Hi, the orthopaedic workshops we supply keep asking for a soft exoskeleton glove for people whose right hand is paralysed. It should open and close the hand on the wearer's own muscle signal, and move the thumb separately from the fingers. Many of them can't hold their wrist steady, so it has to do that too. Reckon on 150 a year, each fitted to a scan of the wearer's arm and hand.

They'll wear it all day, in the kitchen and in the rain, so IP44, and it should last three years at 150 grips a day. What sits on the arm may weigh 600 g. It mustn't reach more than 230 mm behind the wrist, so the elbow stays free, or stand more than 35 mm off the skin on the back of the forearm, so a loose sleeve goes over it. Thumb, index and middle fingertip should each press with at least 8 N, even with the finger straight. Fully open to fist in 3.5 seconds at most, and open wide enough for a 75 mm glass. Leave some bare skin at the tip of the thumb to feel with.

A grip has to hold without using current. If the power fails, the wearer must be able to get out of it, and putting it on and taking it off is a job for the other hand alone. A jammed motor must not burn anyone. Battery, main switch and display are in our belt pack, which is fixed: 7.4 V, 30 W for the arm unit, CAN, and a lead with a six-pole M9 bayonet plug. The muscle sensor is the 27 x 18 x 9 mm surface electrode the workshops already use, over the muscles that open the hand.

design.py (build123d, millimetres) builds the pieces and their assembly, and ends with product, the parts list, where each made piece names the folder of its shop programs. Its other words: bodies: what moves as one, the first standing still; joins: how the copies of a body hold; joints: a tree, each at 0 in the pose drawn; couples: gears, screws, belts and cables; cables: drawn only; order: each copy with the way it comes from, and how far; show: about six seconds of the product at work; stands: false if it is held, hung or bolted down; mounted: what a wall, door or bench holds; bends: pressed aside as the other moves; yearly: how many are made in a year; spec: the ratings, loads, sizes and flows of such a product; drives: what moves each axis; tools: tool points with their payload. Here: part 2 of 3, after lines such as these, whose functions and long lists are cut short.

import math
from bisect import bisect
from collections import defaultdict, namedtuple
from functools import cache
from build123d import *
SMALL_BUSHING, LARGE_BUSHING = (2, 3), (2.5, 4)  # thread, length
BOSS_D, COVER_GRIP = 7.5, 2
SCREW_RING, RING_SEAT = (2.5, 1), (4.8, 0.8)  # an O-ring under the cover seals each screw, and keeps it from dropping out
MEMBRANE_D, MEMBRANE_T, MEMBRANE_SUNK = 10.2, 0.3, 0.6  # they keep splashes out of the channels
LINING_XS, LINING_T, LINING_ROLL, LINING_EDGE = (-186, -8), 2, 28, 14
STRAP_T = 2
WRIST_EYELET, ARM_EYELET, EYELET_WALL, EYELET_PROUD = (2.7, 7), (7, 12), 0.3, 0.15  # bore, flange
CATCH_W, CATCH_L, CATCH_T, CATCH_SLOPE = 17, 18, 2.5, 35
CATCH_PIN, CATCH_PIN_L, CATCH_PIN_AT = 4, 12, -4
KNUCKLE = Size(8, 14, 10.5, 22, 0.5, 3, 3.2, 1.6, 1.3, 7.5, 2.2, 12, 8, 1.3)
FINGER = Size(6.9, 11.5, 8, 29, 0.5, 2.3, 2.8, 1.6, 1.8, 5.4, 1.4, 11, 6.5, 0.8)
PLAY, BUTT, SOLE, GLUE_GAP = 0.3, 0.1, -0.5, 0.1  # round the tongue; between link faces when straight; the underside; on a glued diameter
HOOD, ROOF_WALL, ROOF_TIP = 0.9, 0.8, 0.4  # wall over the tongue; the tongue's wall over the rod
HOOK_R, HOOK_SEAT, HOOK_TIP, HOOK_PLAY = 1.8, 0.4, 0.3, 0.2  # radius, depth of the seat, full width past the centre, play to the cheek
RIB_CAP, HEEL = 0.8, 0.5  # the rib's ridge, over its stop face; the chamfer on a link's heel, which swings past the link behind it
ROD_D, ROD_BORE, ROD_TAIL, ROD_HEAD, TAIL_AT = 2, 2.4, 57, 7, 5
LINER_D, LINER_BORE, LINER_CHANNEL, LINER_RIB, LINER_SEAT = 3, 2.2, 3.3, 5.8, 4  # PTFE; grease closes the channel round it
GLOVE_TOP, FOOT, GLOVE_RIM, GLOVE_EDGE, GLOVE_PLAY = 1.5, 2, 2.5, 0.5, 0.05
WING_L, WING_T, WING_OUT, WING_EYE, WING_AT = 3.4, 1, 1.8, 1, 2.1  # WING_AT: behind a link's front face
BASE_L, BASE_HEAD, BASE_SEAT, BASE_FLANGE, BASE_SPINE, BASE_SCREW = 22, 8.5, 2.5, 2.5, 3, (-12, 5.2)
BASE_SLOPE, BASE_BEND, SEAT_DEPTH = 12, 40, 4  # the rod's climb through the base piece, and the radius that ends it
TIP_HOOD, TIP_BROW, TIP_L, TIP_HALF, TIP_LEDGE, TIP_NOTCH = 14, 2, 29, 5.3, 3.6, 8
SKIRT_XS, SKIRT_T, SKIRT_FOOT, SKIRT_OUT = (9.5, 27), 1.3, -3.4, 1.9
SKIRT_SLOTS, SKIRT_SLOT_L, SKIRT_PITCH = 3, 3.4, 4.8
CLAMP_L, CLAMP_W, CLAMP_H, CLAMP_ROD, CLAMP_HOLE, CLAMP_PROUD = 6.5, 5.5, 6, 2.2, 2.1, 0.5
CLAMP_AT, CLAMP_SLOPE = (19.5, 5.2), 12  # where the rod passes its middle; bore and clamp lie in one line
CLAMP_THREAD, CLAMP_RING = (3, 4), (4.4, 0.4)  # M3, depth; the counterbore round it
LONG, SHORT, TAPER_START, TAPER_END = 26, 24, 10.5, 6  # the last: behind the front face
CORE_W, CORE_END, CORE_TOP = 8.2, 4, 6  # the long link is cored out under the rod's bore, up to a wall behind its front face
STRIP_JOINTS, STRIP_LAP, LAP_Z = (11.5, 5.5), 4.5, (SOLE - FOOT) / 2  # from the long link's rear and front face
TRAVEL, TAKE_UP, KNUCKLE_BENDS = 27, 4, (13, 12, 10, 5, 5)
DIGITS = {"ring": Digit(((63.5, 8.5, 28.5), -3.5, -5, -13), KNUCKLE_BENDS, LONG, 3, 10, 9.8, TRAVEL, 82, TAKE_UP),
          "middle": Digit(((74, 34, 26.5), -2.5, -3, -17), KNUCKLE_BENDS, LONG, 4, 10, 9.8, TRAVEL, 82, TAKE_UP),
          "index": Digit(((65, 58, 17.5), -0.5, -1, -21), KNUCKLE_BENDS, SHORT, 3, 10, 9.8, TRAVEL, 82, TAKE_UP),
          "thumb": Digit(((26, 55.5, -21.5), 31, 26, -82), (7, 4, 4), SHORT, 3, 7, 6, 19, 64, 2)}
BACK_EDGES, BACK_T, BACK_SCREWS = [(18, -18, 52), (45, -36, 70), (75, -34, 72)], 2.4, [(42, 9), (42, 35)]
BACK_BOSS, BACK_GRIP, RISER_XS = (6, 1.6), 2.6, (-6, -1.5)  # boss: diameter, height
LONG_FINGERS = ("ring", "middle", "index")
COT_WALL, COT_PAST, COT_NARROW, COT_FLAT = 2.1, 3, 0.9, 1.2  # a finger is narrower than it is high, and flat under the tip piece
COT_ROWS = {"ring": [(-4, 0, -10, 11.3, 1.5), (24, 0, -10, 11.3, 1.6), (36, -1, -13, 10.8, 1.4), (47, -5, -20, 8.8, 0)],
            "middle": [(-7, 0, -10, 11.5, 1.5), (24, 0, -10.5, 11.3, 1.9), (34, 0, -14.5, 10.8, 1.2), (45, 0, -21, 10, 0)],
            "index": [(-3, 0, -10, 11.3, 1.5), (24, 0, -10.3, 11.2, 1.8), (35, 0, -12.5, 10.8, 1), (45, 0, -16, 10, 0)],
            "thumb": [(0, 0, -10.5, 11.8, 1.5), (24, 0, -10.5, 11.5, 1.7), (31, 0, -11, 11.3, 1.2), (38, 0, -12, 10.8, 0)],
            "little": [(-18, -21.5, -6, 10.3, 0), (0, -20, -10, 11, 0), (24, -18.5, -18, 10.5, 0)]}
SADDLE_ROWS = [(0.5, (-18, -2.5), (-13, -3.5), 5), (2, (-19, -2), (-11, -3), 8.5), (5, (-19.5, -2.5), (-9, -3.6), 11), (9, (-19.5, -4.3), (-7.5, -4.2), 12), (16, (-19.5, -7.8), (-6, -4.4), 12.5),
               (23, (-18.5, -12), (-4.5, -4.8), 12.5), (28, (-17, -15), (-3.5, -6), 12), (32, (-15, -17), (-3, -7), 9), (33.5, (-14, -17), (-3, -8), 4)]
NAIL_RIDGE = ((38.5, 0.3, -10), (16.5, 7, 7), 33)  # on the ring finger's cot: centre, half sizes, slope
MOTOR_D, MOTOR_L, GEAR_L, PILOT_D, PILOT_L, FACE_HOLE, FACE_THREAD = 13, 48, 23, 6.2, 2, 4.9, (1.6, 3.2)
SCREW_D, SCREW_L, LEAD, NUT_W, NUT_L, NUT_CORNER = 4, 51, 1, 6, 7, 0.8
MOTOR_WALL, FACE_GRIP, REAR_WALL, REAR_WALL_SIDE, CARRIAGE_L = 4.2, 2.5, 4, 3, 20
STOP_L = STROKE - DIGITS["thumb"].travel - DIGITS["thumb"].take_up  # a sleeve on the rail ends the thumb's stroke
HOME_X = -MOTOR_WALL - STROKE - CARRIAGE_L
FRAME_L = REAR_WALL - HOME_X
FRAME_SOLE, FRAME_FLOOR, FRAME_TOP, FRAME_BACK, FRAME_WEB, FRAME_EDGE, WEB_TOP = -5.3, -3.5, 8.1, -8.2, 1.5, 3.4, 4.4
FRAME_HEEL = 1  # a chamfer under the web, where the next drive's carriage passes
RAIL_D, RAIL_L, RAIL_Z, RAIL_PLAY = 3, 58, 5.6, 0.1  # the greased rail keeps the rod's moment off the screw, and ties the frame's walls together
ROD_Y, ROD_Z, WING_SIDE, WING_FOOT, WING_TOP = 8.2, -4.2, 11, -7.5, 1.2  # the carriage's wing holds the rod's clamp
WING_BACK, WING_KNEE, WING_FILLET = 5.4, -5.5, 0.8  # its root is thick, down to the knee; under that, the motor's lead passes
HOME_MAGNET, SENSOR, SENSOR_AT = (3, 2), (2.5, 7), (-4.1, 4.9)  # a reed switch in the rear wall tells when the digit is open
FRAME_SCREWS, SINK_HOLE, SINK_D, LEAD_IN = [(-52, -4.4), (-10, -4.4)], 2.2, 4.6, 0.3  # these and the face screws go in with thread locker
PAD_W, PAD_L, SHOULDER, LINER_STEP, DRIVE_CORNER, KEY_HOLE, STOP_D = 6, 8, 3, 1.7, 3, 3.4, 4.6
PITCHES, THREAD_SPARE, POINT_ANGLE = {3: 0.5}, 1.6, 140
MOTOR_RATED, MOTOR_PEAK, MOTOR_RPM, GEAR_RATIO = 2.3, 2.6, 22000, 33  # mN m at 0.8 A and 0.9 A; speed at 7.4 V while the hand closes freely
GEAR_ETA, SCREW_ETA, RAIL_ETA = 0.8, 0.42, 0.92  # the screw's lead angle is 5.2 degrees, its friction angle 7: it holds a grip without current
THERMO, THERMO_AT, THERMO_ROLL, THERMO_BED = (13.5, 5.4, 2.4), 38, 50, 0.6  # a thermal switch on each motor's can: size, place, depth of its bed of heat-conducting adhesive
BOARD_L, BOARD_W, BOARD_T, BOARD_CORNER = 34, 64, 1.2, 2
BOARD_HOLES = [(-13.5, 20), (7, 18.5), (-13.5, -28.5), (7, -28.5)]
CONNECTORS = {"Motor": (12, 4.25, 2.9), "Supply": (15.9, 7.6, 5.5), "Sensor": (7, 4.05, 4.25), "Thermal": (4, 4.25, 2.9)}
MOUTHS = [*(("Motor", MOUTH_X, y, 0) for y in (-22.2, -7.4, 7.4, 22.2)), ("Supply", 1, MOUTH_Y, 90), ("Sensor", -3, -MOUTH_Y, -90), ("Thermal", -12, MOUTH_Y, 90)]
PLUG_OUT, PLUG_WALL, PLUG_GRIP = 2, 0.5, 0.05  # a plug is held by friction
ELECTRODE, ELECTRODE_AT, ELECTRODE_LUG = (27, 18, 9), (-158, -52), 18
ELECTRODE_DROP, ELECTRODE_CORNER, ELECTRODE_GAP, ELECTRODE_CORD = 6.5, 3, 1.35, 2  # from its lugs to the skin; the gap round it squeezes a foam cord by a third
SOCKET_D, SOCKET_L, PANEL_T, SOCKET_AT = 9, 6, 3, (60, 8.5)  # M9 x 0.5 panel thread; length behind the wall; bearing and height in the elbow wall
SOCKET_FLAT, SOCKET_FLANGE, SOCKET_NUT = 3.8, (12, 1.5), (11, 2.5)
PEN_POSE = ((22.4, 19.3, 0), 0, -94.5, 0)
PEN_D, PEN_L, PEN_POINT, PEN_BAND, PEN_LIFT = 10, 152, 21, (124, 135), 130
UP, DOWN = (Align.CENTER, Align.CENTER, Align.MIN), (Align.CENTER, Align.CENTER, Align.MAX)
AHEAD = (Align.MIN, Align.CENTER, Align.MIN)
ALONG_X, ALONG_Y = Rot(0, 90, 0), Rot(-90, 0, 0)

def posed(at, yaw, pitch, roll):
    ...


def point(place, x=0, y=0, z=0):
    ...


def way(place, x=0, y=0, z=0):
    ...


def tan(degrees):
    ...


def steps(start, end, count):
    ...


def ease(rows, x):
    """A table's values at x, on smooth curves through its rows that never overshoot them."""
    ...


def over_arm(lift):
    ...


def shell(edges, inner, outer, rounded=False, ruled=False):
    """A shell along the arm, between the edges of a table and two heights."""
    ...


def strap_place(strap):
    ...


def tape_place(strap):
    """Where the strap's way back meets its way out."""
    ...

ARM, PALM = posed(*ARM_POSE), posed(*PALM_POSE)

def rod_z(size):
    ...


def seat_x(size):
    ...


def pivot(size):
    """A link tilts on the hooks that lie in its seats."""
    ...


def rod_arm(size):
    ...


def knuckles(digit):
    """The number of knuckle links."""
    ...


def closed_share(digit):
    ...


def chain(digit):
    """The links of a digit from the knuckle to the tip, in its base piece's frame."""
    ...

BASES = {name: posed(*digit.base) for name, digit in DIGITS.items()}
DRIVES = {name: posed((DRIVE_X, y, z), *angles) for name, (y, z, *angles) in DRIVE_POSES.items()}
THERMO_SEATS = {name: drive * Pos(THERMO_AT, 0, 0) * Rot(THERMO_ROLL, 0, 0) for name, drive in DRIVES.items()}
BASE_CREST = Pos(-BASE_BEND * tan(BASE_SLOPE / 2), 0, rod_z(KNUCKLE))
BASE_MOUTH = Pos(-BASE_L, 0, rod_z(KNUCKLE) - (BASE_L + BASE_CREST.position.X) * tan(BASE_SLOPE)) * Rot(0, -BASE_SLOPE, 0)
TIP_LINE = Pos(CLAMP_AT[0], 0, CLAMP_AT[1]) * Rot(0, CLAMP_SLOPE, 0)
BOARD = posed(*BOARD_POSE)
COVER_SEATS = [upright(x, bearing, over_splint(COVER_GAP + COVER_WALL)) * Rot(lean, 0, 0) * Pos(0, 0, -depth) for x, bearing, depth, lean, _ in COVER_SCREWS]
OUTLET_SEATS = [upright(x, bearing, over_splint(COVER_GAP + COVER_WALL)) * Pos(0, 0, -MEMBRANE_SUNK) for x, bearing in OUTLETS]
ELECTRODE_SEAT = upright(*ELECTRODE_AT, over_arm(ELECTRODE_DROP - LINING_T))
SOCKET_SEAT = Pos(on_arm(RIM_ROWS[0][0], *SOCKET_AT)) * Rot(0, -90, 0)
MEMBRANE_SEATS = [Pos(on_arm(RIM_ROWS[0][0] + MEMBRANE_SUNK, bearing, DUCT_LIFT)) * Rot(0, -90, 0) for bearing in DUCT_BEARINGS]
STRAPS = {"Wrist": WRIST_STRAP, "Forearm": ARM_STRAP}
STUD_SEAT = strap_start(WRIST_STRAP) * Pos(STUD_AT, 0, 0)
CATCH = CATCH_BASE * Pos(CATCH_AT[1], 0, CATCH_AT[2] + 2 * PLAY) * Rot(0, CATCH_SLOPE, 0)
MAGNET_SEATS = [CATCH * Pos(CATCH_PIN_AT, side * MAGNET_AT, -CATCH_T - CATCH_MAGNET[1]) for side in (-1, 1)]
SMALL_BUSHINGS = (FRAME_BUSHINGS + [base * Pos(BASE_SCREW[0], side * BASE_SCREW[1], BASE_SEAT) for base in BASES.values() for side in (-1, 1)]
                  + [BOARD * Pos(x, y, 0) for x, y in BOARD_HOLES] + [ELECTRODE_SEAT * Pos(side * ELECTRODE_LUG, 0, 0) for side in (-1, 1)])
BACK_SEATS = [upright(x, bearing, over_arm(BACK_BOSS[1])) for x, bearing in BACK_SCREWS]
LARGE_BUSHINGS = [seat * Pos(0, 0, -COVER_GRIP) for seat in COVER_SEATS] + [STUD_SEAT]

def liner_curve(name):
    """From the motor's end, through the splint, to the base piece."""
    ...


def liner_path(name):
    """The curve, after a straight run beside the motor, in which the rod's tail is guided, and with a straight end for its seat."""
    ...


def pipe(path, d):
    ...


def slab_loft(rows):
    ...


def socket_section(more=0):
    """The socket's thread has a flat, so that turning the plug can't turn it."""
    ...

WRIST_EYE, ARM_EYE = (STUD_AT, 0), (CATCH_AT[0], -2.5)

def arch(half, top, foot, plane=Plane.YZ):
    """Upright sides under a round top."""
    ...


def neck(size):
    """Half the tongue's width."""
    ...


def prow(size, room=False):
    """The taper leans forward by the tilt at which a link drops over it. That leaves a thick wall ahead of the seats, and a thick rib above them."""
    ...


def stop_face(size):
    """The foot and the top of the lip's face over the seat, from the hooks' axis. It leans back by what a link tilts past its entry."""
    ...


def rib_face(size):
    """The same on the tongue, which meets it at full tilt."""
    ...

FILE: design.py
@cache
def pocket(size):
    """What a link's rear leaves free for the tongue of the link behind it, with a round seat for each hook. It is open below, where they go in."""
    (foot, top), crest = stop_face(size), rib_face(size)[1]
    sole, end, ceiling = SOLE - 1 - size.axis, size.nose + BUTT - seat_x(size), crest.Y + RIB_CAP + PLAY
    with BuildPart() as room:
        with BuildSketch(Plane.XZ):
            with Locations((seat_x(size), size.axis)):
                Polygon((foot.X, sole), (end, sole), (end, ceiling), (top.X, ceiling), top, foot, align=None)
            with Locations((seat_x(size) + BUTT / 2, size.axis)):
                Circle(HOOK_R + BUTT / 2)
        extrude(amount=size.half - size.cheek, both=True)
        extrude(arch(neck(size) + PLAY, size.top - HOOD, SOLE - 1, Plane.YZ.offset(-1)), amount=size.nose + BUTT + 1, dir=(1, 0, 0))
        add(prow(size, room=True), mode=Mode.INTERSECT)
        with BuildSketch(Plane.XZ):
            with Locations((0, SOLE)):
                RegularPolygon(HEEL, 4)
        extrude(amount=size.half, both=True)
    return room.part


def rod_way(size):
    """Through a tongue. Its floor falls away no faster than the rod bends at full tilt."""
    floor = (size.pitch + size.slack) / math.radians(size.tilt) + rod_arm(size) - ROD_BORE / 2
    with BuildPart() as room:
        extrude(arch(ROD_BORE / 2, rod_z(size) + ROD_BORE / 2, size.axis), amount=size.pitch, dir=(1, 0, 0))
        with Locations(Pos(0, 0, rod_z(size) - ROD_BORE / 2 - BUTT / 2 - floor) * ALONG_Y):
            Cylinder(floor, size.half, mode=Mode.SUBTRACT)
    return room.part


@cache
def tongue(size):
    """The projection on a link's front face: it covers the gap and guides the pushed rod across it. The rib over each hook meets the next link's lip at full tilt."""
    root, hook_x = BUTT + 0.4, seat_x(size) + size.slack
    (foot, crest), end = rib_face(size), size.nose - hook_x
    with BuildPart() as roof:
        extrude(arch(neck(size), size.top - HOOD - PLAY, SOLE, Plane.YZ.offset(-root)), amount=size.nose + root, dir=(1, 0, 0))
        chamfer(roof.edges().group_by(Axis.X)[-1].filter_by(lambda e: e.center().Z > SOLE + 1), ROOF_TIP)
    with BuildPart() as nose:
        with BuildSketch(Plane.XZ):
            with Locations((hook_x, size.axis)):
                Circle(HOOK_R)
                Polygon((0, -HOOK_R), (end, -HOOK_R), (end, crest.Y), crest + Vector(RIB_CAP, RIB_CAP), crest, foot, (0, 0), align=None)
        extrude(amount=neck(size) + PLAY + size.hook, both=True)
        add(roof.part)
        add(prow(size), mode=Mode.INTERSECT)
        add(rod_way(size), mode=Mode.SUBTRACT)
    return nose.part


@cache
def wings(half, eyes=True):
    """A pair of anchors, which lie in the rims of the silicone; silicone adhesive is worked through their eyes."""
    with BuildPart() as pair:
        with BuildSketch(Plane.XY.offset(SOLE)):
            with Locations((0, half - 1)):
                Rectangle(WING_L, WING_OUT + 1, align=(Align.CENTER, Align.MIN))
            if eyes:
                with Locations((0, half + WING_EYE / 2 + 0.1)):
                    Circle(WING_EYE / 2, mode=Mode.SUBTRACT)
        extrude(amount=WING_T)
        mirror(about=Plane.XZ)
    return pair.part


def crown(part, x):
    """The edges of the end face at x, but for the sole's."""
    return [e for e in part.edges() if abs(e.bounding_box().min.X - x) < 1e-3 and abs(e.bounding_box().max.X - x) < 1e-3 and e.center().Z > SOLE + 0.1]


def rod_bore(line, start, end, d=ROD_BORE):
    """The rod's way along the x of a frame."""
    return Solid.make_cylinder(d / 2, end - start, Plane(point(line, start), z_dir=way(line, 1)))


@cache
def link_body(size):
    with BuildPart() as link:
        extrude(arch(size.half, size.top, SOLE), amount=size.pitch - BUTT, dir=(1, 0, 0))
        fillet(crown(link.part, size.pitch - BUTT), size.edge)
        fillet(crown(link.part, 0), HOOD / 2)
        add(Pos(size.pitch - WING_AT, 0, 0) * wings(size.half))
        add(pocket(size), mode=Mode.SUBTRACT)
    return link.part


def plain_link(size):
    with BuildPart() as link:
        add(link_body(size))
        add(Pos(size.pitch, 0, 0) * tongue(size))
        add(rod_bore(Pos(0, 0, rod_z(size)), 0, size.pitch + BUTT), mode=Mode.SUBTRACT)
    return link.part


@cache
def make_knuckle_link():
    return plain_link(KNUCKLE)


@cache
def make_finger_link():
    return plain_link(FINGER)


def waist(length):
    """The place and half width of the wings in the middle of a long link's taper."""
    return Pos((TAPER_START + length - TAPER_END) / 2, 0, 0), (KNUCKLE.half + FINGER.half) / 2


def tapered_link(length):
    """The smooth link over the first bone, from the knuckle's size down to the finger's. A close bore guides the rod all through it."""
    halves = [(TAPER_START - 1, KNUCKLE.half), (TAPER_START, KNUCKLE.half), (length - TAPER_END, FINGER.half), (length, FINGER.half)]
    tops = [(TAPER_START - 1, KNUCKLE.top), (TAPER_START, KNUCKLE.top), (length - 1, FINGER.top)]
    start, middle, end = (KNUCKLE.nose, 0, rod_z(KNUCKLE)), ((KNUCKLE.nose + length) / 2, 0, (rod_z(KNUCKLE) + rod_z(FINGER)) / 2), (length, 0, rod_z(FINGER))
    with BuildLine() as descent:
        crest = TangentArc(start, middle, tangent=(1, 0, 0))
        TangentArc(middle, end, tangent=crest % 1)
    with BuildPart() as link:
        extrude(arch(KNUCKLE.half, KNUCKLE.top, SOLE), amount=TAPER_START, dir=(1, 0, 0))
        add(Solid.make_loft([arch(*ease(halves, x), *ease(tops, x), SOLE, Plane.YZ.offset(x)).outer_wire() for x in steps(TAPER_START, length - 1, 9)]))
        extrude(arch(FINGER.half, FINGER.top, SOLE, Plane.YZ.offset(length - 1)), amount=1 - BUTT, dir=(1, 0, 0))
        fillet(crown(link.part, 0), HOOD / 2)
        fillet(crown(link.part, length - BUTT), FINGER.edge)
        add(Pos(length, 0, 0) * tongue(FINGER))
        for place, half in ((Pos(KNUCKLE.pitch - WING_AT, 0, 0), KNUCKLE.half), waist(length), (Pos(length - WING_AT, 0, 0), FINGER.half)):
            add(place * wings(half))
        add([pocket(KNUCKLE), pipe(descent.wire(), ROD_BORE)], mode=Mode.SUBTRACT)
        with BuildSketch(Plane.XY.offset(SOLE)):
            with Locations((TAPER_START, 0)):
                RectangleRounded(length - CORE_END - TAPER_START, CORE_W, HOOK_R, align=(Align.MIN, Align.CENTER))
        extrude(amount=CORE_TOP - SOLE, mode=Mode.SUBTRACT)
    return link.part


@cache
def make_long_link():
    return tapered_link(LONG)


@cache
def make_short_link():
    return tapered_link(SHORT)


@cache
def make_base_piece():
    """Its origin lies in its front face. The head stands in the silicone; flange and spine lie in a recess of the splint."""
    def spine_top(x):
        return BASE_MOUTH.position.Z + (x + BASE_L) * tan(BASE_SLOPE) + BASE_SPINE

    crest = -BASE_CREST.position.X
    with BuildLine() as climb:
        Line(point(BASE_MOUTH), point(BASE_CREST * Rot(0, -BASE_SLOPE, 0), -crest))
        TangentArc(climb.line @ 1, (0, 0, rod_z(KNUCKLE)), tangent=way(BASE_MOUTH, 1))
    with BuildPart() as base:
        add(Solid.make_loft([arch(half, top, SOLE, Plane.YZ.offset(x)).outer_wire() for x, half, top in
                             ((-BASE_HEAD, KNUCKLE.half - 1.5, KNUCKLE.top - 1.2), (-BASE_HEAD / 2, KNUCKLE.half - 0.2, KNUCKLE.top - 0.2), (-BUTT, KNUCKLE.half, KNUCKLE.top))]))
        fillet(crown(base.part, -BUTT), 0.7)
        add(Solid.make_loft([arch(BASE_SPINE, spine_top(x), BASE_SEAT, Plane.YZ.offset(x)).outer_wire() for x in (-BASE_L, 0.5 - BASE_HEAD)]))
        with Locations((-BASE_L, 0, BASE_SEAT)):
            Box(BASE_L - BASE_HEAD + 0.5, 2 * KNUCKLE.half, BASE_FLANGE, align=AHEAD)
        add(tongue(KNUCKLE))
        add(Pos(-WING_AT, 0, 0) * wings(KNUCKLE.half))
        add([pipe(climb.wire(), ROD_BORE), rod_bore(BASE_MOUTH, -1, LINER_SEAT, LINER_D + 0.2)], mode=Mode.SUBTRACT)
        with Locations(*((BASE_SCREW[0], side * BASE_SCREW[1], BASE_SEAT) for side in (-1, 1))):
            Cylinder(1.2, BASE_FLANGE, align=UP, mode=Mode.SUBTRACT)
    return base.part


CLAMP = Pos(0, 0, -CLAMP_ROD)  # from the rod's line
CLAMP_SCREW = Pos(0, 0, ROD_D / 2 + CLAMP_THREAD[0])


def skirts():
    (start, end), inner, knee = SKIRT_XS, FINGER.half - SKIRT_T, SKIRT_FOOT + SKIRT_T
    with BuildPart() as pair:
        with BuildSketch(Plane.YZ.offset(start)):
            Polygon((inner, SOLE), (inner, knee), (FINGER.half, SKIRT_FOOT), (FINGER.half + SKIRT_OUT, SKIRT_FOOT), (FINGER.half + SKIRT_OUT, knee),
                    (FINGER.half, knee), (FINGER.half, SOLE), align=None)
        extrude(amount=end - start)
        fillet(pair.edges().filter_by(Axis.Z).group_by(Axis.Y)[-1], SKIRT_T)
        # the slots, and the web's end behind the flange's
        with Locations(*((start + SKIRT_T + k * SKIRT_PITCH, 0, knee) for k in range(SKIRT_SLOTS + 1))):
            Box(SKIRT_SLOT_L, 2 * FINGER.half, SOLE - knee, align=AHEAD, mode=Mode.SUBTRACT)
        mirror(about=Plane.XZ)
    return pair.part


@cache
def tip_body():
    """The tip piece's outside: a hood, and a lower nose on a ledge."""
    with BuildPart() as nose:
        with BuildSketch(Plane.XY.offset(SOLE)) as plan:
            with Locations((TIP_HOOD - 3, 0)):
                Rectangle(TIP_L - TIP_HOOD + 3, 2 * TIP_HALF, align=(Align.MIN, Align.CENTER))
            fillet(plan.vertices().group_by(Axis.X)[-1], 4)
        extrude(amount=FINGER.top)
        split(bisect_by=Plane(TIP_LINE * CLAMP * Pos(0, 0, CLAMP_H - CLAMP_PROUD)), keep=Keep.BOTTOM)
        fillet([e for e in nose.faces().sort_by(Axis.Z)[-1].edges() if e.center().X > TIP_HOOD], 2.2)
        extrude(arch(FINGER.half - 0.2, FINGER.top - 0.2, SOLE, Plane.YZ.offset(TIP_HOOD - 4)), amount=TIP_L, dir=(1, 0, 0), mode=Mode.INTERSECT)
    with BuildPart() as tip:
        extrude(arch(FINGER.half, FINGER.top, SOLE), amount=TIP_HOOD, dir=(1, 0, 0))
        fillet(crown(tip.part, TIP_HOOD), TIP_BROW)
        fillet(crown(tip.part, 0), HOOD / 2)
        add(nose.part)
        with BuildSketch(Plane.XY.offset(SOLE)) as plan:
            with Locations((TIP_HOOD - 3, 0)):
                Rectangle(TIP_L - TIP_HOOD + 2, 2 * FINGER.half, align=(Align.MIN, Align.CENTER))
            fillet(plan.vertices().group_by(Axis.X)[-1], 4)
        extrude(amount=TIP_LEDGE - SOLE)
        add([Pos(FINGER.pitch - WING_AT, 0, 0) * wings(FINGER.half), skirts()])
    return tip.part


@cache
def make_tip_piece():
    """The rod's bore ends blind, so that the rod can't come out of the nose."""
    with BuildPart() as tip:
        add(tip_body())
        add(pocket(FINGER), mode=Mode.SUBTRACT)
        add(rod_bore(TIP_LINE, FINGER.nose - 1 - CLAMP_AT[0], CLAMP_L / 2 + 1), mode=Mode.SUBTRACT)
        with Locations(TIP_LINE * CLAMP):
            Box(CLAMP_L + 0.2, CLAMP_W + 0.2, CLAMP_H + 1, align=UP, mode=Mode.SUBTRACT)
    return tip.part


@cache
def make_rod_clamp():
    with BuildPart() as clamp:
        Box(CLAMP_L, CLAMP_W, CLAMP_H, align=UP)
        with Locations((0, 0, CLAMP_H)):
            add(tapped_hole(*CLAMP_THREAD), mode=Mode.SUBTRACT)
            Cylinder(CLAMP_RING[0] / 2, CLAMP_RING[1], align=DOWN, mode=Mode.SUBTRACT)
        with Locations(Pos(0, 0, CLAMP_ROD) * ALONG_X):
            Cylinder(CLAMP_HOLE / 2, CLAMP_L, mode=Mode.SUBTRACT)
    return clamp.part


@cache
def make_rod_sleeve(length):
    with BuildPart() as sleeve:
        Cylinder(ROD_D / 2, length, align=UP)
        chamfer(sleeve.edges().filter_by(GeomType.CIRCLE), LEAD_IN)
    return sleeve.part


# ================================================================ glove
# Its back, three strips for each digit and the cots are moulded apart, and bonded into one with silicone adhesive
def strip_section(place, half):
    """A floor under the links' soles, with a rim on each side."""
    inner, outer = half + GLOVE_PLAY, half + GLOVE_RIM
    side = [(outer, -FOOT), (outer, GLOVE_TOP), (inner, GLOVE_TOP), (inner, SOLE)]
    with BuildSketch(Plane(place * Plane.YZ.location)) as section:
        Polygon(*side, *((-y, z) for y, z in side[::-1]), align=None)
        chamfer(section.vertices().filter_by(lambda v: abs(v.X) > inner + 1), GLOVE_EDGE)
    return section.sketch.face().outer_wire()


def mitre(link):
    """Where the strip turns, at the hinge behind a link."""
    return link.place * pivot(link.size) * Rot(0, -link.bend / 2, 0) * Pos(0, 0, -pivot(link.size).position.Z / math.cos(math.radians(link.bend / 2)))


def strip(stations, anchors, laps):
    """It runs through stations, and has a pocket for each pair of wings; both are a place and a half width. At each lap, what lies under the place is left out."""
    with BuildPart() as band:
        add(Solid.make_loft([strip_section(*station) for station in stations], ruled=True))
        for place, half in anchors:
            add(place * wings(half, eyes=False), mode=Mode.SUBTRACT)
        with Locations(*laps):
            Box(STRIP_LAP, 3 * KNUCKLE.half, 2 * FOOT, align=(Align.MIN, Align.CENTER, Align.MAX), mode=Mode.SUBTRACT)
    return band.part


def wing_places(links):
    return [(link.place * Pos(link.size.pitch - WING_AT, 0, 0), link.size.half) for link in links]


def strip_homes(digit):
    """The numbers of the links in whose frames a digit's three strips are drawn."""
    return knuckles(digit) // 2 + 1, knuckles(digit) + 1, knuckles(digit) + 2


def seen_from(digit, home, stations, anchors, lap):
    view = chain(digit)[home - 1].place.inverse()
    return *([(view * place, half) for place, half in places] for places in (stations, anchors)), [view * lap]


def knuckle_stations(digit):
    """From the base piece to the long link."""
    links = chain(digit)[:knuckles(digit) + 1]
    end = links[-1].place * Pos(STRIP_JOINTS[0], 0, 0)
    stations = [(place, KNUCKLE.half) for place in (Pos(RISER_XS[0], 0, 0), *map(mitre, links), end)]
    return seen_from(digit, strip_homes(digit)[0], stations, [(Pos(-WING_AT, 0, 0), KNUCKLE.half), *wing_places(links)], end * Pos(-STRIP_LAP, 0, LAP_Z))


def tapered_stations(length):
    """Under the long link."""
    start, end = STRIP_JOINTS[0], length - STRIP_JOINTS[1]
    rows = [(start - STRIP_LAP, KNUCKLE), (start + 2, KNUCKLE), (end, FINGER), (end + STRIP_LAP, FINGER)]
    return [(Pos(x, 0, 0), size.half) for x, size in rows], [waist(length)], [Pos(x, 0, LAP_Z) * Rot(180, 0, 0) for x in (start - STRIP_LAP, end)]


def finger_stations(digit):
    """From the long link into the cot."""
    long, *links = chain(digit)[knuckles(digit):]
    start = long.place * Pos(long.length - STRIP_JOINTS[1], 0, 0)
    stations = [(place, FINGER.half) for place in (start, *map(mitre, links), links[-1].place * Pos(TIP_NOTCH, 0, 0))]
    anchors = [(long.place * Pos(long.length - WING_AT, 0, 0), FINGER.half), *wing_places(links)]
    return seen_from(digit, strip_homes(digit)[2], stations, anchors, start * Pos(0, 0, LAP_Z))


STRIPS = {"ring": ("Knuckle strip", "Long strip", "Finger strip"), "middle": ("Knuckle strip", "Long strip", "Middle finger strip"),
          "index": ("Knuckle strip", "Short strip", "Finger strip"), "thumb": ("Thumb knuckle strip", "Short strip", "Thumb strip")}


@cache
def make_knuckle_strip(name):
    return strip(*knuckle_stations(DIGITS[name]))


@cache
def make_tapered_strip(length):
    return strip(*tapered_stations(length))


@cache
def make_finger_strip(name):
    return strip(*finger_stations(DIGITS[name]))


@cache
def make_glove_back():
    """It lies under the splint, and has a riser up to each finger's strip."""
    bases, width = [BASES[name] for name in LONG_FINGERS], 2 * (KNUCKLE.half + GLOVE_RIM)
    with BuildPart() as back:
        add(shell(BACK_EDGES, over_arm(-BACK_T), over_arm(-GLOVE_PLAY), rounded=True))
        for base in bases:
            add(riser(base))
        with Locations(*BACK_SEATS):
            Cone(BACK_BOSS[0] / 2 + 1, BACK_BOSS[0] / 2, BACK_BOSS[1] + 1, align=DOWN)
        with Locations(*(base * Pos(RISER_XS[1], 0, -15) for base in bases)):
            Box(30, width + 9, 20, align=AHEAD, mode=Mode.SUBTRACT)
        with Locations(*BACK_SEATS):
            Cylinder(SMALL_BUSHING[0] / 2 + 0.5, SMALL_BUSHING[1], align=DOWN, mode=Mode.SUBTRACT)
    return back.part


def riser(base, more=0):
    """From the underside of a strip down into the glove's back."""
    rear, front = RISER_XS
    half = KNUCKLE.half + GLOVE_RIM - GLOVE_EDGE + more
    top = [point(base, x, y, -FOOT) for x, y in ((rear - more, -half), (front + 1, -half), (front + 1, half), (rear - more, half))]
    with BuildPart() as block:
        add(Solid.extrude(Face(Wire.make_polygon(top)), (0, 0, -20)))
        add(shell([(x, -89, 89) for x in (BACK_EDGES[0][0], BACK_EDGES[-1][0] + 10)], over_arm(-BACK_T / 2), over_arm(14)), mode=Mode.INTERSECT)
    return block.part


def oval(width, place, radius, rise):
    """A finger's section; its back is higher and squarer by the rise."""
    points = []
    for turn in range(0, 360, 15):
        c, s = math.cos(math.radians(turn)), math.sin(math.radians(turn))
        power = 2 + 1.3 * max(rise, 0) * (s > 0)
        out = (abs(c) ** power + abs(s) ** power) ** (-1 / power)
        points.append(point(place, 0, radius * width * out * c, (radius + rise * (s > 0)) * out * s))
    return Wire([Edge.make_spline(points, periodic=True, parameters=list(range(len(points) + 1)))])


def thimble(name, inside=False, past=0):
    """A cot's outside, or the finger in it, which runs past its open ends. The thumb's is open at the tip too."""
    rows = COT_ROWS[name]
    start, end = rows[0][0], rows[-1][0]
    wall = COT_WALL * inside

    def station(x):
        (y, z, radius, rise), (y0, z0, _, _), (y1, z1, _, _) = ease(rows, x), ease(rows, x - 0.5), ease(rows, x + 0.5)
        return Pos(x, y, z) * Rot(0, 0, math.degrees(math.atan(y1 - y0))) * Rot(0, math.degrees(math.atan(z0 - z1)), 0), radius - wall, -COT_FLAT * min(rise, 1) if inside else rise

    stations = [station(x) for x in steps(start, end, round((end - start) / 3.5))]
    (first, *first_sizes), (last, radius, _) = stations[0], stations[-1]
    stations = [(first * Pos(-d, 0, 0), *first_sizes) for d in range(past, 0, -3)] + stations
    if name == "thumb":
        stations += [(last * Pos(d, 0, 0), radius, 0) for d in range(3, past + 1, 3)]
    else:
        stations += [(last * Pos(radius * math.sin(math.radians(a)), 0, 0), radius * math.cos(math.radians(a)), 0) for a in (18, 36, 53, 69, 83)]
    size = rows[0][3] - wall
    width = 1 if name in ("thumb", "little") else 1 - COT_NARROW / size
    return Solid.make_loft([oval(width, *s) for s in stations])


def cot_fingers(name):
    return (name, "little") if name == "ring" else (name,)


@cache
def cot_outside(name):
    with BuildPart() as outside:
        add([thimble(finger) for finger in cot_fingers(name)])
        if name == "ring":
            centre, sizes, slope = NAIL_RIDGE
            add(slab_loft(SADDLE_ROWS))
            add(Pos(*centre) * Rot(0, slope, 0) * (ALONG_X * Solid.make_sphere(1)).scale(sizes))
        # the strip comes in through a notch in the back
        with Locations((TIP_NOTCH, 0, -9)):
            Box(30, 2 * (FINGER.half + GLOVE_RIM + 0.1), 20, align=(Align.MAX, Align.CENTER, Align.MIN), mode=Mode.SUBTRACT)
    return outside.part


def cot(name):
    with BuildPart() as sleeve:
        add(cot_outside(name))
        add([thimble(finger, inside=True, past=COT_PAST) for finger in cot_fingers(name)], mode=Mode.SUBTRACT)
        add(tip_body(), mode=Mode.SUBTRACT)
    return sleeve.part


@cache
def make_thumb_cot():
    return cot("thumb")


@cache
def make_index_cot():
    return cot("index")


@cache
def make_middle_cot():
    return cot("middle")


@cache
def make_ring_cot():
    return cot("ring")


# ================================================================ drives
def tapped_hole(d, depth):
    """A blind thread, down from the origin, with the core hole and the drill's point under it."""
    core, floor = d - PITCHES[d], depth + THREAD_SPARE * PITCHES[d]
    return ALONG_X * turned([(0, 0), (0, d), (depth, d), (depth, core), (floor, core), (floor + drill_point(core), 0)])


def drill_point(d):
    return d / 2 / math.tan(math.radians(POINT_ANGLE / 2))


def turned(profile):
    """A solid of revolution about x from (x, diameter) points."""
    with BuildPart() as round_part:
        with BuildSketch():
            Polygon(*((x, d / 2) for x, d in profile), align=None)
        revolve(axis=Axis.X)
    return round_part.part


@cache
def make_drive_frame():
    """A floor and a web between the motor's wall and the rear wall, which hold the rail."""
    with BuildPart() as frame:
        with Locations((-FRAME_L, FRAME_BACK, FRAME_SOLE)):
            Box(FRAME_L, FRAME_EDGE - FRAME_BACK, FRAME_FLOOR - FRAME_SOLE, align=Align.MIN)
            Box(FRAME_L, FRAME_WEB, WEB_TOP - FRAME_SOLE, align=Align.MIN)
        for x, thickness, side in ((-FRAME_L, REAR_WALL, REAR_WALL_SIDE), (-MOTOR_WALL, MOTOR_WALL, MOTOR_D / 2)):
            with BuildSketch(Plane.YZ.offset(x)) as wall:
                with Locations((FRAME_BACK, FRAME_SOLE)):
                    Rectangle(side - FRAME_BACK, FRAME_TOP - FRAME_SOLE, align=Align.MIN)
                chamfer(wall.vertices().group_by(Axis.Y)[-1].sort_by(Axis.X)[0], DRIVE_CORNER + 0.5)
                fillet(wall.vertices().group_by(Axis.Y)[-1].sort_by(Axis.X)[-1], DRIVE_CORNER - 1)
            extrude(amount=thickness)
        chamfer(frame.edges().filter_by(Axis.X).group_by(Axis.Z)[0].sort_by(Axis.Y)[0], FRAME_HEEL)
        # the nut passes the motor's wall, whose square hole centres the gearhead's pilot
        with Locations((-MOTOR_WALL, 0, 0)):
            Box(MOTOR_WALL, PILOT_D + 0.1, PILOT_D + 0.1, align=(Align.MIN, Align.CENTER, Align.CENTER), mode=Mode.SUBTRACT)
            Box(MOTOR_WALL - FACE_GRIP, MOTOR_D + 0.2, 3.4, align=(Align.MIN, Align.CENTER, Align.CENTER), mode=Mode.SUBTRACT)
        add([*(rod_bore(Pos(0, side * FACE_HOLE, 0), -MOTOR_WALL, 0, 1.8) for side in (-1, 1)), rod_bore(Pos(0, -FACE_HOLE, 0), -FRAME_L, HOME_X, KEY_HOLE),
             rod_bore(Pos(0, 0, RAIL_Z), -FRAME_L, RAIL_L - FRAME_L, RAIL_D + GLUE_GAP), rod_bore(Pos(0, *SENSOR_AT), -FRAME_L, HOME_X, SENSOR[0] + GLUE_GAP)], mode=Mode.SUBTRACT)
        with Locations(Pos(-FRAME_L, 0, RAIL_Z) * ALONG_X):
            Cone(RAIL_D / 2 + LEAD_IN, RAIL_D / 2, LEAD_IN, align=UP, mode=Mode.SUBTRACT)
        with Locations(*((x, y, FRAME_FLOOR) for x, y in FRAME_SCREWS)):
            Cone(SINK_HOLE / 2, SINK_D / 2, (SINK_D - SINK_HOLE) / 2, align=DOWN, mode=Mode.SUBTRACT)
            Cylinder(SINK_HOLE / 2, FRAME_FLOOR - FRAME_SOLE, align=DOWN, mode=Mode.SUBTRACT)
    return frame.part


CARRIAGE_CLAMP, TAIL_END = Pos(CARRIAGE_L / 2, ROD_Y, ROD_Z), Pos(TAIL_AT + ROD_TAIL, ROD_Y, ROD_Z)

@cache
def make_carriage():
    """It drops over the nut and runs on the rail. The rod's clamp slides into its wing from the side."""
    back, sole, root = FRAME_BACK + FRAME_WEB + PLAY, FRAME_FLOOR + PLAY, FRAME_EDGE + PLAY
    with BuildPart() as carriage:
        with BuildSketch(Plane.YZ) as outline:
            Polygon((back, sole), (root, sole), (root, WING_KNEE), (WING_BACK, WING_KNEE), (WING_BACK, WING_FOOT), (WING_SIDE, WING_FOOT), (WING_SIDE, WING_TOP),
                    (RAIL_D, FRAME_TOP), (back, FRAME_TOP), align=None)
            fillet(outline.vertices().group_by(Axis.Y)[-1], DRIVE_CORNER)
            fillet(outline.vertices().sort_by_distance((root, sole))[0], WING_FILLET)
        extrude(amount=CARRIAGE_L)
        with BuildSketch(Plane.XY.offset(NUT_W / 2 + RAIL_PLAY)):
            with Locations((CARRIAGE_L / 2, 0)):
                RectangleRounded(NUT_L + RAIL_PLAY, NUT_W + 2 * RAIL_PLAY, NUT_CORNER)
        extrude(amount=-2 * NUT_W, mode=Mode.SUBTRACT)
        extrude(arch(SCREW_D / 2 + PLAY, SCREW_D / 2 + PLAY, FRAME_FLOOR), amount=CARRIAGE_L, dir=(1, 0, 0), mode=Mode.SUBTRACT)
        with Locations(CARRIAGE_CLAMP * CLAMP * Pos(0, -CLAMP_W / 2 - RAIL_PLAY, -RAIL_PLAY)):
            Box(CLAMP_L + RAIL_PLAY, 2 * CLAMP_W, CLAMP_H + 2 * RAIL_PLAY, align=(Align.CENTER, Align.MIN, Align.MIN), mode=Mode.SUBTRACT)
        with Locations(CARRIAGE_CLAMP):
            Cylinder(CLAMP_THREAD[0] / 2 + PLAY, FRAME_TOP - ROD_Z, align=UP, mode=Mode.SUBTRACT)
        add([rod_bore(Pos(0, ROD_Y, ROD_Z), 0, CARRIAGE_L), rod_bore(Pos(0, 0, RAIL_Z), 0, CARRIAGE_L, RAIL_D + 2 * RAIL_PLAY),
             rod_bore(Pos(0, *SENSOR_AT), 0, HOME_MAGNET[1], HOME_MAGNET[0] + GLUE_GAP)], mode=Mode.SUBTRACT)
    return carriage.part


@cache
def make_gear_motor():
    with BuildPart() as motor:
        add(turned([(MOTOR_L, 0), (MOTOR_L, MOTOR_D - 1), (MOTOR_L - 0.5, MOTOR_D), (GEAR_L + 0.6, MOTOR_D), (GEAR_L + 0.3, MOTOR_D - 0.6), (GEAR_L, MOTOR_D), (0, MOTOR_D),
                    (0, PILOT_D), (-PILOT_L, PILOT_D), (-PILOT_L, SCREW_D + 0.1), (6, SCREW_D + 0.1), (6, 0)]))
        add([rod_bore(Pos(0, side * FACE_HOLE, 0), 0, FACE_THREAD[1], FACE_THREAD[0]) for side in (-1, 1)], mode=Mode.SUBTRACT)
    return motor.part


@cache
def make_thermal_switch():
    """With its bed; its origin lies on the motor's axis."""
    with BuildPart() as switch:
        with Locations((0, 0, MOTOR_D / 2 - THERMO_BED)):
            Box(*THERMO[:2], THERMO[2] + THERMO_BED, align=UP)
        fillet(switch.edges().filter_by(Axis.X).group_by(Axis.Z)[-1], THERMO_BED)
        add(rod_bore(Location(), -THERMO[0], THERMO[0], MOTOR_D + GLUE_GAP), mode=Mode.SUBTRACT)
    return switch.part


@cache
def make_lead_screw():
    return turned([(5.9, 0), (5.9, SCREW_D), (LEAD_IN - SCREW_L, SCREW_D), (-SCREW_L, SCREW_D - 2 * LEAD_IN), (-SCREW_L, 0)])


@cache
def make_screw_nut():
    with BuildPart() as nut:
        with BuildSketch(Plane.YZ):
            Rectangle(NUT_W, NUT_W)
            Circle(SCREW_D / 2 + 0.03, mode=Mode.SUBTRACT)
        extrude(amount=NUT_L / 2, both=True)
        fillet(nut.edges().filter_by(Axis.Z), NUT_CORNER)
    return nut.part


@cache
def make_tube(outside, bore, length):
    with BuildPart() as tube:
        Cylinder(outside / 2, length, align=UP)
        Cylinder(bore / 2, length, align=UP, mode=Mode.SUBTRACT)
    return tube.part


@cache
def make_liner(name):
    with BuildPart() as liner:
        path = liner_path(name)
        with BuildSketch(Plane(path @ 0, z_dir=path % 0)):
            Circle(LINER_D / 2)
            Circle(LINER_BORE / 2, mode=Mode.SUBTRACT)
        sweep(path=path)
    return liner.part


# ================================================================ electrics
@cache
def make_board():
    with BuildPart() as board:
        with BuildSketch():
            RectangleRounded(BOARD_L, BOARD_W, BOARD_CORNER)
            with Locations(*BOARD_HOLES):
                Circle(1.1, mode=Mode.SUBTRACT)
        extrude(amount=BOARD_T)
    return board.part


@cache
def make_socket(kind):
    """Its origin is under the middle of its mouth."""
    width, depth, height = CONNECTORS[kind]
    with BuildPart() as socket:
        Box(depth, width, height, align=(Align.MAX, Align.CENTER, Align.MIN))
        add(make_plug(kind, PLUG_GRIP), mode=Mode.SUBTRACT)
    return socket.part


@cache
def make_plug(kind, less=0):
    width, depth, height = CONNECTORS[kind]
    with BuildPart() as plug:
        with Locations((1 - depth, 0, PLUG_WALL)):
            Box(depth - 1 + PLUG_OUT, width - 2 * PLUG_WALL - less, height - 2 * PLUG_WALL - 0.4, align=AHEAD)
            Box(depth - 1 + PLUG_OUT, width / 3, height - 2 * PLUG_WALL, align=AHEAD)  # key
    return plug.part


@cache
def make_electrode():
    """It hangs in its window by two lugs; three contacts press on the skin."""
    skin = -ELECTRODE_DROP
    with BuildPart() as electrode:
        with BuildSketch(Plane.XY.offset(skin)):
            RectangleRounded(*ELECTRODE[:2], ELECTRODE_CORNER)
        extrude(amount=ELECTRODE[2])
        with BuildSketch():
            SlotCenterToCenter(2 * ELECTRODE_LUG, 5)
            with GridLocations(2 * ELECTRODE_LUG, 0, 2, 1):
                Circle(1.1, mode=Mode.SUBTRACT)
        extrude(amount=2)
        with Locations((0, 0, skin)):
            with GridLocations(9, 0, 3, 1):
                Box(4, 12, 0.8, align=DOWN)
    return electrode.part


CORD_OUT = ELECTRODE_GAP - ELECTRODE_CORD / 2  # the cord is stuck to the window's wall, and the electrode squeezes it


@cache
def make_electrode_seal():
    with BuildPart() as seal:
        with BuildSketch(mode=Mode.PRIVATE) as window:
            RectangleRounded(*(size + 2 * CORD_OUT for size in ELECTRODE[:2]), ELECTRODE_CORNER + CORD_OUT)
        path = window.sketch.wire()
        with BuildSketch(Plane(path @ 0, z_dir=path % 0)):
            Circle(ELECTRODE_CORD / 2)
        sweep(path=path)
    return seal.part


@cache
def make_membrane():
    with BuildPart() as membrane:
        Cylinder(MEMBRANE_D / 2, MEMBRANE_T, align=UP)
    return membrane.part


@cache
def make_bayonet_socket():
    """It goes through the wall from the bay, so that its nut lies outside."""
    with BuildPart() as socket:
        extrude(socket_section(), amount=PANEL_T, both=True)
        with Locations((0, 0, -PANEL_T)):
            Cylinder(SOCKET_FLANGE[0] / 2, SOCKET_FLANGE[1], align=DOWN)
            Cylinder(SOCKET_D / 2, SOCKET_L, align=DOWN)
        with Locations((0, 0, PANEL_T)):
            Cylinder(3.5, 5, align=UP)
            with Locations((0, 0, 3.5)):
                Cylinder(0.6, SOCKET_D - 0.6, rotation=(90, 0, 0))
            Cylinder(2.9, 5, align=UP, mode=Mode.SUBTRACT)
            with PolarLocations(1.8, 6):
                Cylinder(0.4, 4, align=UP)
    return socket.part


@cache
def make_socket_nut():
    with BuildPart() as nut:
        with BuildSketch():
            RegularPolygon(SOCKET_NUT[0] / 2, 6, major_radius=False)
            Circle(SOCKET_D / 2, mode=Mode.SUBTRACT)
        extrude(amount=SOCKET_NUT[1])
    return nut.part


# ================================================================ standard parts
def hex_socket(across, top, depth):
    with BuildPart() as key:
        with BuildSketch(Plane.XY.offset(top)):
            RegularPolygon(across / 2, 6, major_radius=False)
        extrude(amount=-depth)
    return key.part


@cache
def make_cap_screw(d, length):
    head = {1.6: 3, 2: 3.8}[d]
    with BuildPart() as screw:
        Cylinder(head / 2, d, align=UP)
        Cylinder(d / 2, length, align=DOWN)
        add(hex_socket(1.5, d, 0.55 * d), mode=Mode.SUBTRACT)
    return screw.part


@cache
def make_button_screw(length):
    with BuildPart() as screw:
        with BuildSketch(Plane.XZ):
            with BuildLine():
                Polyline((1, 1.4), (0, 1.4), (0, -length), (1.25, -length), (1.25, 0), (2.35, 0), (2.35, 0.25))
                RadiusArc((2.35, 0.25), (1, 1.4), -2.6)
            make_face()
        revolve(axis=Axis.Z)
        add(hex_socket(1.5, 1.4, 1), mode=Mode.SUBTRACT)
    return screw.part


@cache
def make_countersunk_screw(length):
    with BuildPart() as screw:
        Cone(1, 2.24, 1.24, align=DOWN)
        Cylinder(1, length, align=DOWN)
        add(hex_socket(1.3, 0, 0.8), mode=Mode.SUBTRACT)
    return screw.part


@cache
def make_set_screw(d, length):
    with BuildPart() as screw:
        Cylinder(d / 2, length, align=DOWN)
        chamfer(screw.edges().filter_by(GeomType.CIRCLE), 0.12 * d)
        add(hex_socket(d / 2 - 0.05, 0, 1.2), mode=Mode.SUBTRACT)
    return screw.part


@cache
def make_bushing(d, length):
    with BuildPart() as bushing:
        Cylinder(d / 2 + 0.5, length, align=DOWN)
        Cylinder(d / 2, length, align=DOWN, mode=Mode.SUBTRACT)
    return bushing.part


@cache
def make_pin(d, length):
    """Rails, magnets and reed switches."""
    with BuildPart() as pin:
        Cylinder(d / 2, length, align=UP)
        chamfer(pin.edges().filter_by(GeomType.CIRCLE), 0.2)
    return pin.part


@cache
def make_pen():
    low, high = PEN_BAND
    return turned([(0, 0), (0, 1), (4, 2.5), (PEN_POINT, PEN_D - 1.5), (PEN_POINT + 20, PEN_D), (low, PEN_D), (low, PEN_D - 1), (high, PEN_D - 1), (high, PEN_D),
                   (PEN_L - 5, PEN_D), (PEN_L - 4, 7), (PEN_L - 1, 6), (PEN_L, 3), (PEN_L, 0)])


# ================================================================ copies, joints and order
PLACES = defaultdict(list)
bodies, joins, joints, couples, drives, tools, cables, bends = {"splint": []}, [], [], [], [], [], [], []


def copy(piece, place, body="splint"):
    """Enters one more copy of a piece at a place in the arm frame, and gives its name."""
    PLACES[piece].append(ARM * place)
    name = f"{piece}-{len(PLACES[piece])}"
    bodies.setdefault(body, []).append(name)
    return name


def at(place, x=0, y=0, z=0):
    return [round(v, 3) for v in point(ARM * place, x, y, z)]


def along(place, x=0, y=0, z=0):
    return [round(v, 5) for v in way(ARM * place, x, y, z)]


def put(names, place, x=0, y=0, z=0):
    """A step of the order: the copies come from the offset (x, y, z) of the frame."""
    return {"put": [names] if isinstance(names, str) else names, "from": along(place, x, y, z), "travel": math.hypot(x, y, z)}


def shift(place, x=0, y=0, z=0):
    return [round(v, 3) for v in way(ARM * place, x, y, z) * math.hypot(x, y, z)]


def screwed(piece, place, body="splint"):
    return put(copy(piece, place, body), place, z=20)


def hinge_travel(digit, link):
    """Degrees of the hinge behind a link over the carriage's travel. A knuckle hinge ends straight or at its stop."""
    if link.size is FINGER:
        return digit.curl / digit.fingers
    return min(link.bend / closed_share(digit), (KNUCKLE.tilt - link.bend) / (1 - closed_share(digit)))


def rod_force(motor_torque):
    return round(motor_torque * GEAR_RATIO * GEAR_ETA * SCREW_ETA * RAIL_ETA * 2 * math.pi / LEAD)


def from_home(digit):
    return digit.take_up + digit.done


def carriage_place(name):
    return DRIVES[name] * Pos(HOME_X + from_home(DIGITS[name]), 0, 0)


def fit_drive(name):
    """Builds a drive aside and screws it into the bay."""
    digit, place, nut_place, rotor, slider = DIGITS[name], DRIVES[name], carriage_place(name), f"{name} screw", f"{name} carriage"
    frame, carriage, clamp = copy("Drive frame", place), copy("Carriage", nut_place, slider), copy("Rod clamp", nut_place * CARRIAGE_CLAMP * CLAMP, slider)
    motor, screw, nut = copy("Gear motor", place), copy("Lead screw", place, rotor), copy("Screw nut", nut_place * Pos(CARRIAGE_L / 2, 0, 0), slider)
    rail, magnet = copy("Rail", place * Pos(-FRAME_L, 0, RAIL_Z) * ALONG_X), copy("Home magnet", nut_place * Pos(0, *SENSOR_AT) * ALONG_X, slider)
    sensor = copy("Home switch", place * Pos(HOME_X - PLAY - SENSOR[1], *SENSOR_AT) * ALONG_X)
    thermo = copy("Thermal switch", THERMO_SEATS[name])
    joins.extend([[rail, frame, "glue"], [sensor, frame, "glue"], [magnet, carriage, "glue"], [thermo, motor, "glue"]])
    joints.append({"name": name, "type": "slide", "on": "splint", "moves": slider, "at": at(nut_place), "axis": along(place, 1), "range": [-from_home(digit), digit.travel - digit.done]})
    joints.append({"name": rotor, "type": "hinge", "on": "splint", "moves": rotor, "at": at(place), "axis": along(place, 1)})
    couples.append({"follows": rotor, "drive": name, "ratio": -360 / LEAD, "between": [screw, nut], "unit": True})
    drives.append({"joint": name, "by": [motor, screw], "rated": rod_force(MOTOR_RATED), "peak": rod_force(MOTOR_PEAK), "speed": round(MOTOR_RPM / GEAR_RATIO * LEAD / 60, 1)})
    stop = [put(copy("Stop sleeve", place * Pos(-STOP_L - MOTOR_WALL, 0, RAIL_Z) * ALONG_X), place, z=20)] if digit.travel < TRAVEL else []
    joins.extend([*step["put"], rail, "glue"] for step in stop)
    aside = [{"put": [frame]}, put([motor, screw, nut], place, SCREW_L + 3),
             *(put(copy("Face screw", place * Pos(-FACE_GRIP, side * FACE_HOLE, 0) * Rot(0, -90, 0)), place, -10) for side in (-1, 1)),
             {"group": f"{name} slider", "steps": [{"put": [carriage]}, put(magnet, place, -8), put(clamp, place, y=10)]}, put(f"@{name} slider", place, z=20),
             *stop, put(rail, place, -RAIL_L - 2), put(sensor, place, -10), put(thermo, THERMO_SEATS[name], z=10)]
    # The rod goes in head first, through the carriage, which is pushed forward for it, and through the liner; the thumb's comes from the side, under a boss
    ahead, outward = digit.travel - digit.done - PLAY, shift(Location(), y=30) if name == "thumb" else shift(place, z=30)
    feeding = {"put": [copy("Rod tail", nut_place * TAIL_END * Rot(0, -90, 0), slider)], "path": [shift(place, ahead - TAIL_AT - ROD_TAIL - 1), outward],
               "aside": dict.fromkeys((carriage, clamp, nut, magnet), shift(place, ahead))}
    return [{"group": f"{name} drive", "steps": aside}, put(f"@{name} drive", place, z=40),
            *(screwed("Frame screw", place * Pos(x, y, FRAME_FLOOR - 0.06)) for x, y in FRAME_SCREWS),
            {"put": [copy(f"{name.title()} liner", Location())], "in_place": "threaded"}, feeding, screwed("Clamp screw", nut_place * CARRIAGE_CLAMP * CLAMP_SCREW, slider)]


def fit_chain(name):
    """Hooks a chain together, stretches the strips over its wings, slides it over its rod, and screws it to the splint."""
    digit, base, drive, path = DIGITS[name], BASES[name], DRIVES[name], liner_curve(name)
    links = [link._replace(place=base * link.place) for link in chain(digit)]
    names = ["splint", *(f"{name} link {k}" for k in range(1, len(links) + 1))]
    parts = [copy("Base piece", base), *(copy(link.piece, link.place, body) for link, body in zip(links, names[1:]))]
    tip = links[-1].place
    homes = strip_homes(digit)
    strips = [copy(piece, links[k - 1].place, names[min(k, homes[1])]) for piece, k in zip(STRIPS[name], homes)]
    cot, clamp = copy(f"{name.title()} cot", tip, names[-1]), copy("Rod clamp", tip * TIP_LINE * CLAMP, names[-1])
    pressing = [*parts[2:homes[0]], *parts[homes[0] + 1:homes[1] + 1], strips[1]]
    bends.extend([*([strips[0], other] for other in pressing), *([strips[2], link] for link in parts[homes[2]:-2])])
    joins.extend([[cot, parts[-1], "overmould"], [cot, strips[2], "glue"], [strips[2], strips[1], "glue"], [clamp, parts[-1], "glue"]])
    head = copy("Rod head", tip * TIP_LINE * Pos(-ROD_HEAD / 2, 0, 0) * ALONG_X, names[-1])
    rod = [[f"{name} carriage", at(carriage_place(name) * TAIL_END), along(drive, 1)]]
    rod += [["splint", at(Pos(path @ share)), along(Location(), *(path % share))] for share in steps(0.02, 1, 9)]
    rod += [["splint", at(base, 0, 0, rod_z(KNUCKLE)), along(base, 1)]]
    hooking, hinges = [{"put": [parts[0]]}], {}
    for k, link in enumerate(links, 1):
        travel = hinge_travel(digit, link)
        hinges[k] = {"name": f"{name} hinge {k}", "type": "hinge", "on": names[k - 1], "moves": names[k], "at": at(link.place * pivot(link.size)), "axis": along(link.place, 0, 1),
                     "flexes": strips[0 if link.size is KNUCKLE else 2], "range": [-min(travel * from_home(digit) / digit.travel, link.bend), travel * (1 - closed_share(digit))]}
        couples.append({"follows": hinges[k]["name"], "drive": name, "ratio": travel / digit.travel, "cable": True})
        rod += [[names[k], at(link.place, x, 0, rod_z(size)), along(link.place, 1)]
                for x, size in ([(KNUCKLE.nose, KNUCKLE), (link.length, FINGER)] if k == homes[1] else [(link.length - 0.5, link.size)])]
        # Each link drops over the hooks at its entry tilt, and is drawn forward on to them
        entry = link.place * pivot(link.size) * Rot(0, link.size.entry - link.bend, 0)
        turn = {"at": at(entry), "axis": along(entry, 0, 1), "angle": link.size.entry - link.bend}
        unhooking = [shift(entry, -HOOK_SEAT, 0, HOOK_SEAT), shift(entry, z=link.size.top)]
        hooking.append({"put": [parts[k]], "turn": turn, "path": unhooking})
    joints.extend(hinges[k] for k in sorted(hinges, key=lambda k: k == 1))
    rod[-1] = [names[-1], at(tip * TIP_LINE, -ROD_HEAD / 2), along(tip * TIP_LINE, 1)]
    hooking[-1:] = [{"group": f"{name} tip", "steps": [{"put": [parts[-1]]}, {"put": [cot], "in_place": "poured"}, put(clamp, tip * TIP_LINE, z=15), put(head, tip * TIP_LINE, -30)]},
                    {"put": [f"@{name} tip"], "turn": turn, "path": [*unhooking, shift(tip, 30)]}]
    # Friction leaves 132 of the rod's rated 147 N at the knuckle, and 111 on the closed finger. The pad presses with 10 N or more when open, 12 as drawn, and 15 in a fist.
    tools.append({"on": cot, "at": at(tip, TIP_L + 6, 0, COT_ROWS[name][2][2] - COT_ROWS[name][2][3]), "payload_kg": 1})
    cables.append({"d": ROD_D, "finish": "black plastic", "through": rod})
    return [{"group": f"{name} chain", "steps": [*hooking, *({"put": [band], "in_place": "wound"} for band in strips)]}, put(f"@{name} chain", base * BASE_MOUTH, 42),
            *(screwed("Cap screw", base * Pos(BASE_SCREW[0], side * BASE_SCREW[1], BASE_SEAT + BASE_FLANGE)) for side in (-1, 1)),
            screwed("Clamp screw", tip * TIP_LINE * CLAMP_SCREW, names[-1])]


def mouth_place(kind, x, y, heading):
    """Under the middle of a socket's mouth; its plug draws out along x."""
    place = BOARD * Pos(x, y, BOARD_T) * Rot(0, 0, heading)
    _, depth, height = CONNECTORS[kind]
    return place * Pos(height / 2, 0, depth) * Rot(0, -90, 0) if kind == "Motor" else place


splint = copy("Splint", Location())
order = [{"put": [splint]}]
for kind, seats in (("Small bushing", SMALL_BUSHINGS), ("Large bushing", LARGE_BUSHINGS)):
    for seat in seats:
        order.append(screwed(kind, seat))
        joins.append([order[-1]["put"][0], splint, "press"])
board = copy("Driver board", BOARD)
mouths = [mouth_place(*mouth) for mouth in MOUTHS]
sockets, plugs = ([copy(f"{kind} {half}", mouth) for (kind, *_), mouth in zip(MOUTHS, mouths)] for half in ("socket", "plug"))
joins += [join for socket, plug in zip(sockets, plugs) for join in ([socket, board, "solder"], [plug, socket, "press"])]
order += [*(screwed("Catch magnet", seat) for seat in MAGNET_SEATS),
          {"put": [copy("Electrode seal", ELECTRODE_SEAT * Pos(0, 0, -ELECTRODE_CORD))], "in_place": "wound"}, screwed("Electrode", ELECTRODE_SEAT),
          *(screwed("Cap screw", ELECTRODE_SEAT * Pos(side * ELECTRODE_LUG, 0, 2)) for side in (-1, 1)), *(screwed("Vent membrane", seat) for seat in MEMBRANE_SEATS),
          {"put": [copy("Bayonet socket", SOCKET_SEAT)], "path": [shift(SOCKET_SEAT, z=-20), shift(SOCKET_SEAT, 20, 20)]},
          screwed("Socket nut", SOCKET_SEAT)]
for digit_name in DIGITS:
    order += fit_drive(digit_name)
order += [{"group": "board", "steps": [{"put": [board]}, put(sockets, BOARD, z=10)]}, put("@board", BOARD, z=30),
          *(screwed("Board screw", BOARD * Pos(x, y, BOARD_T)) for x, y in BOARD_HOLES)]
order += [put(plug, mouth, 15 if kind == "Motor" else 6) for plug, mouth, (kind, *_) in zip(plugs, mouths, MOUTHS)]
glove_back, glove_bushings = copy("Glove back", Location()), [copy("Small bushing", seat) for seat in BACK_SEATS]
joins += [[glove_back, bushing, "overmould"] for bushing in glove_bushings]
order += [{"group": "back", "steps": [{"put": glove_bushings}, {"put": [glove_back], "in_place": "poured"}]}, put("@back", Location(), 0, -5, -60),
          *(screwed("Cap screw", seat * Pos(0, 0, BACK_GRIP)) for seat in BACK_SEATS), put(copy("Palm support", PALM), PALM, 40)]
for digit_name in DIGITS:
    order += fit_chain(digit_name)
outlet_membranes = [screwed("Vent membrane", seat) for seat in OUTLET_SEATS]
joins += [[*step["put"], "Cover-1", "glue"] for step in outlet_membranes]
order += [{"put": [copy("Cover seal", Location())], "in_place": "wound"},
          {"group": "cover", "steps": [{"put": [copy("Cover", Location())]}, *(put(copy("Screw seal", seat * Pos(0, 0, RING_SEAT[1] / 2 - COVER_GRIP)), seat, z=-6) for seat in COVER_SEATS), *outlet_membranes]},
          put("@cover", Location(), 6, 0, 50),
          *(screwed("Button screw", seat) for seat in COVER_SEATS), put(copy("Lining", Rot(-LINING_ROLL, 0, 0)), Location(), 0, -5, -60)]
for strap_name, eye in zip(STRAPS, (WRIST_EYE, ARM_EYE)):
    band_place = strap_place(STRAPS[strap_name])
    band, eyelet = copy(f"{strap_name} strap", band_place), copy(f"{strap_name} eyelet", band_place * Pos(*eye))
    tape = copy(f"{strap_name} hook tape", tape_place(STRAPS[strap_name]))
    # The eyelet is set and the hook tape sewn on at the bench, and both come in with the strap
    order += [put(eyelet, band_place, 30), {"put": [band], "in_place": "wound"}, {"put": [tape], "in_place": "wound"}]
    joins += [[eyelet, band, "stake"], [tape, band, "sew"]]
order += [screwed("Button screw", STUD_SEAT * Pos(0, 0, STRAP_T + EYELET_PROUD)),
          {"group": "catch", "steps": [{"put": [copy("Strap catch", CATCH)]}, put(copy("Catch pin", CATCH * Pos(CATCH_PIN_AT, 0, -CATCH_T)), CATCH, z=-10)]}, put("@catch", CATCH, z=20)]
joins += [[name, splint, "glue"] for name in bodies["splint"] if name.startswith(("Electrode seal", "Catch magnet", "Cover seal", "Lining"))]
joins += [[f"Vent membrane-{k}", splint, "glue"] for k, _ in enumerate(MEMBRANE_SEATS, 1)]
joins += [["Catch pin-1", "Strap catch-1", "weld"], *(["Strap catch-1", f"Catch magnet-{k}", "magnet"] for k in (1, 2)), ["Palm support-1", splint, "snap"]]


pen_place = ARM.inverse() * posed(*PEN_POSE)
order.append(put(copy("Pen", pen_place, "pen"), pen_place, PEN_LIFT))
joints.append({"name": "pen", "type": "slide", "on": "splint", "moves": "pen", "at": at(pen_place), "axis": along(pen_place, 1), "range": [0, PEN_LIFT], "loose": True})


def lead(cores, d, *stations):
    """Cores side by side on the splint, through stations: a frame whose x is their direction, and their pitch there."""
    return [{"d": d, "finish": "grey plastic", "through": [["splint", at(place, 0, pitch * (k - (cores - 1) / 2)), along(place, 1)] for place, pitch in stations]} for k in range(cores)]
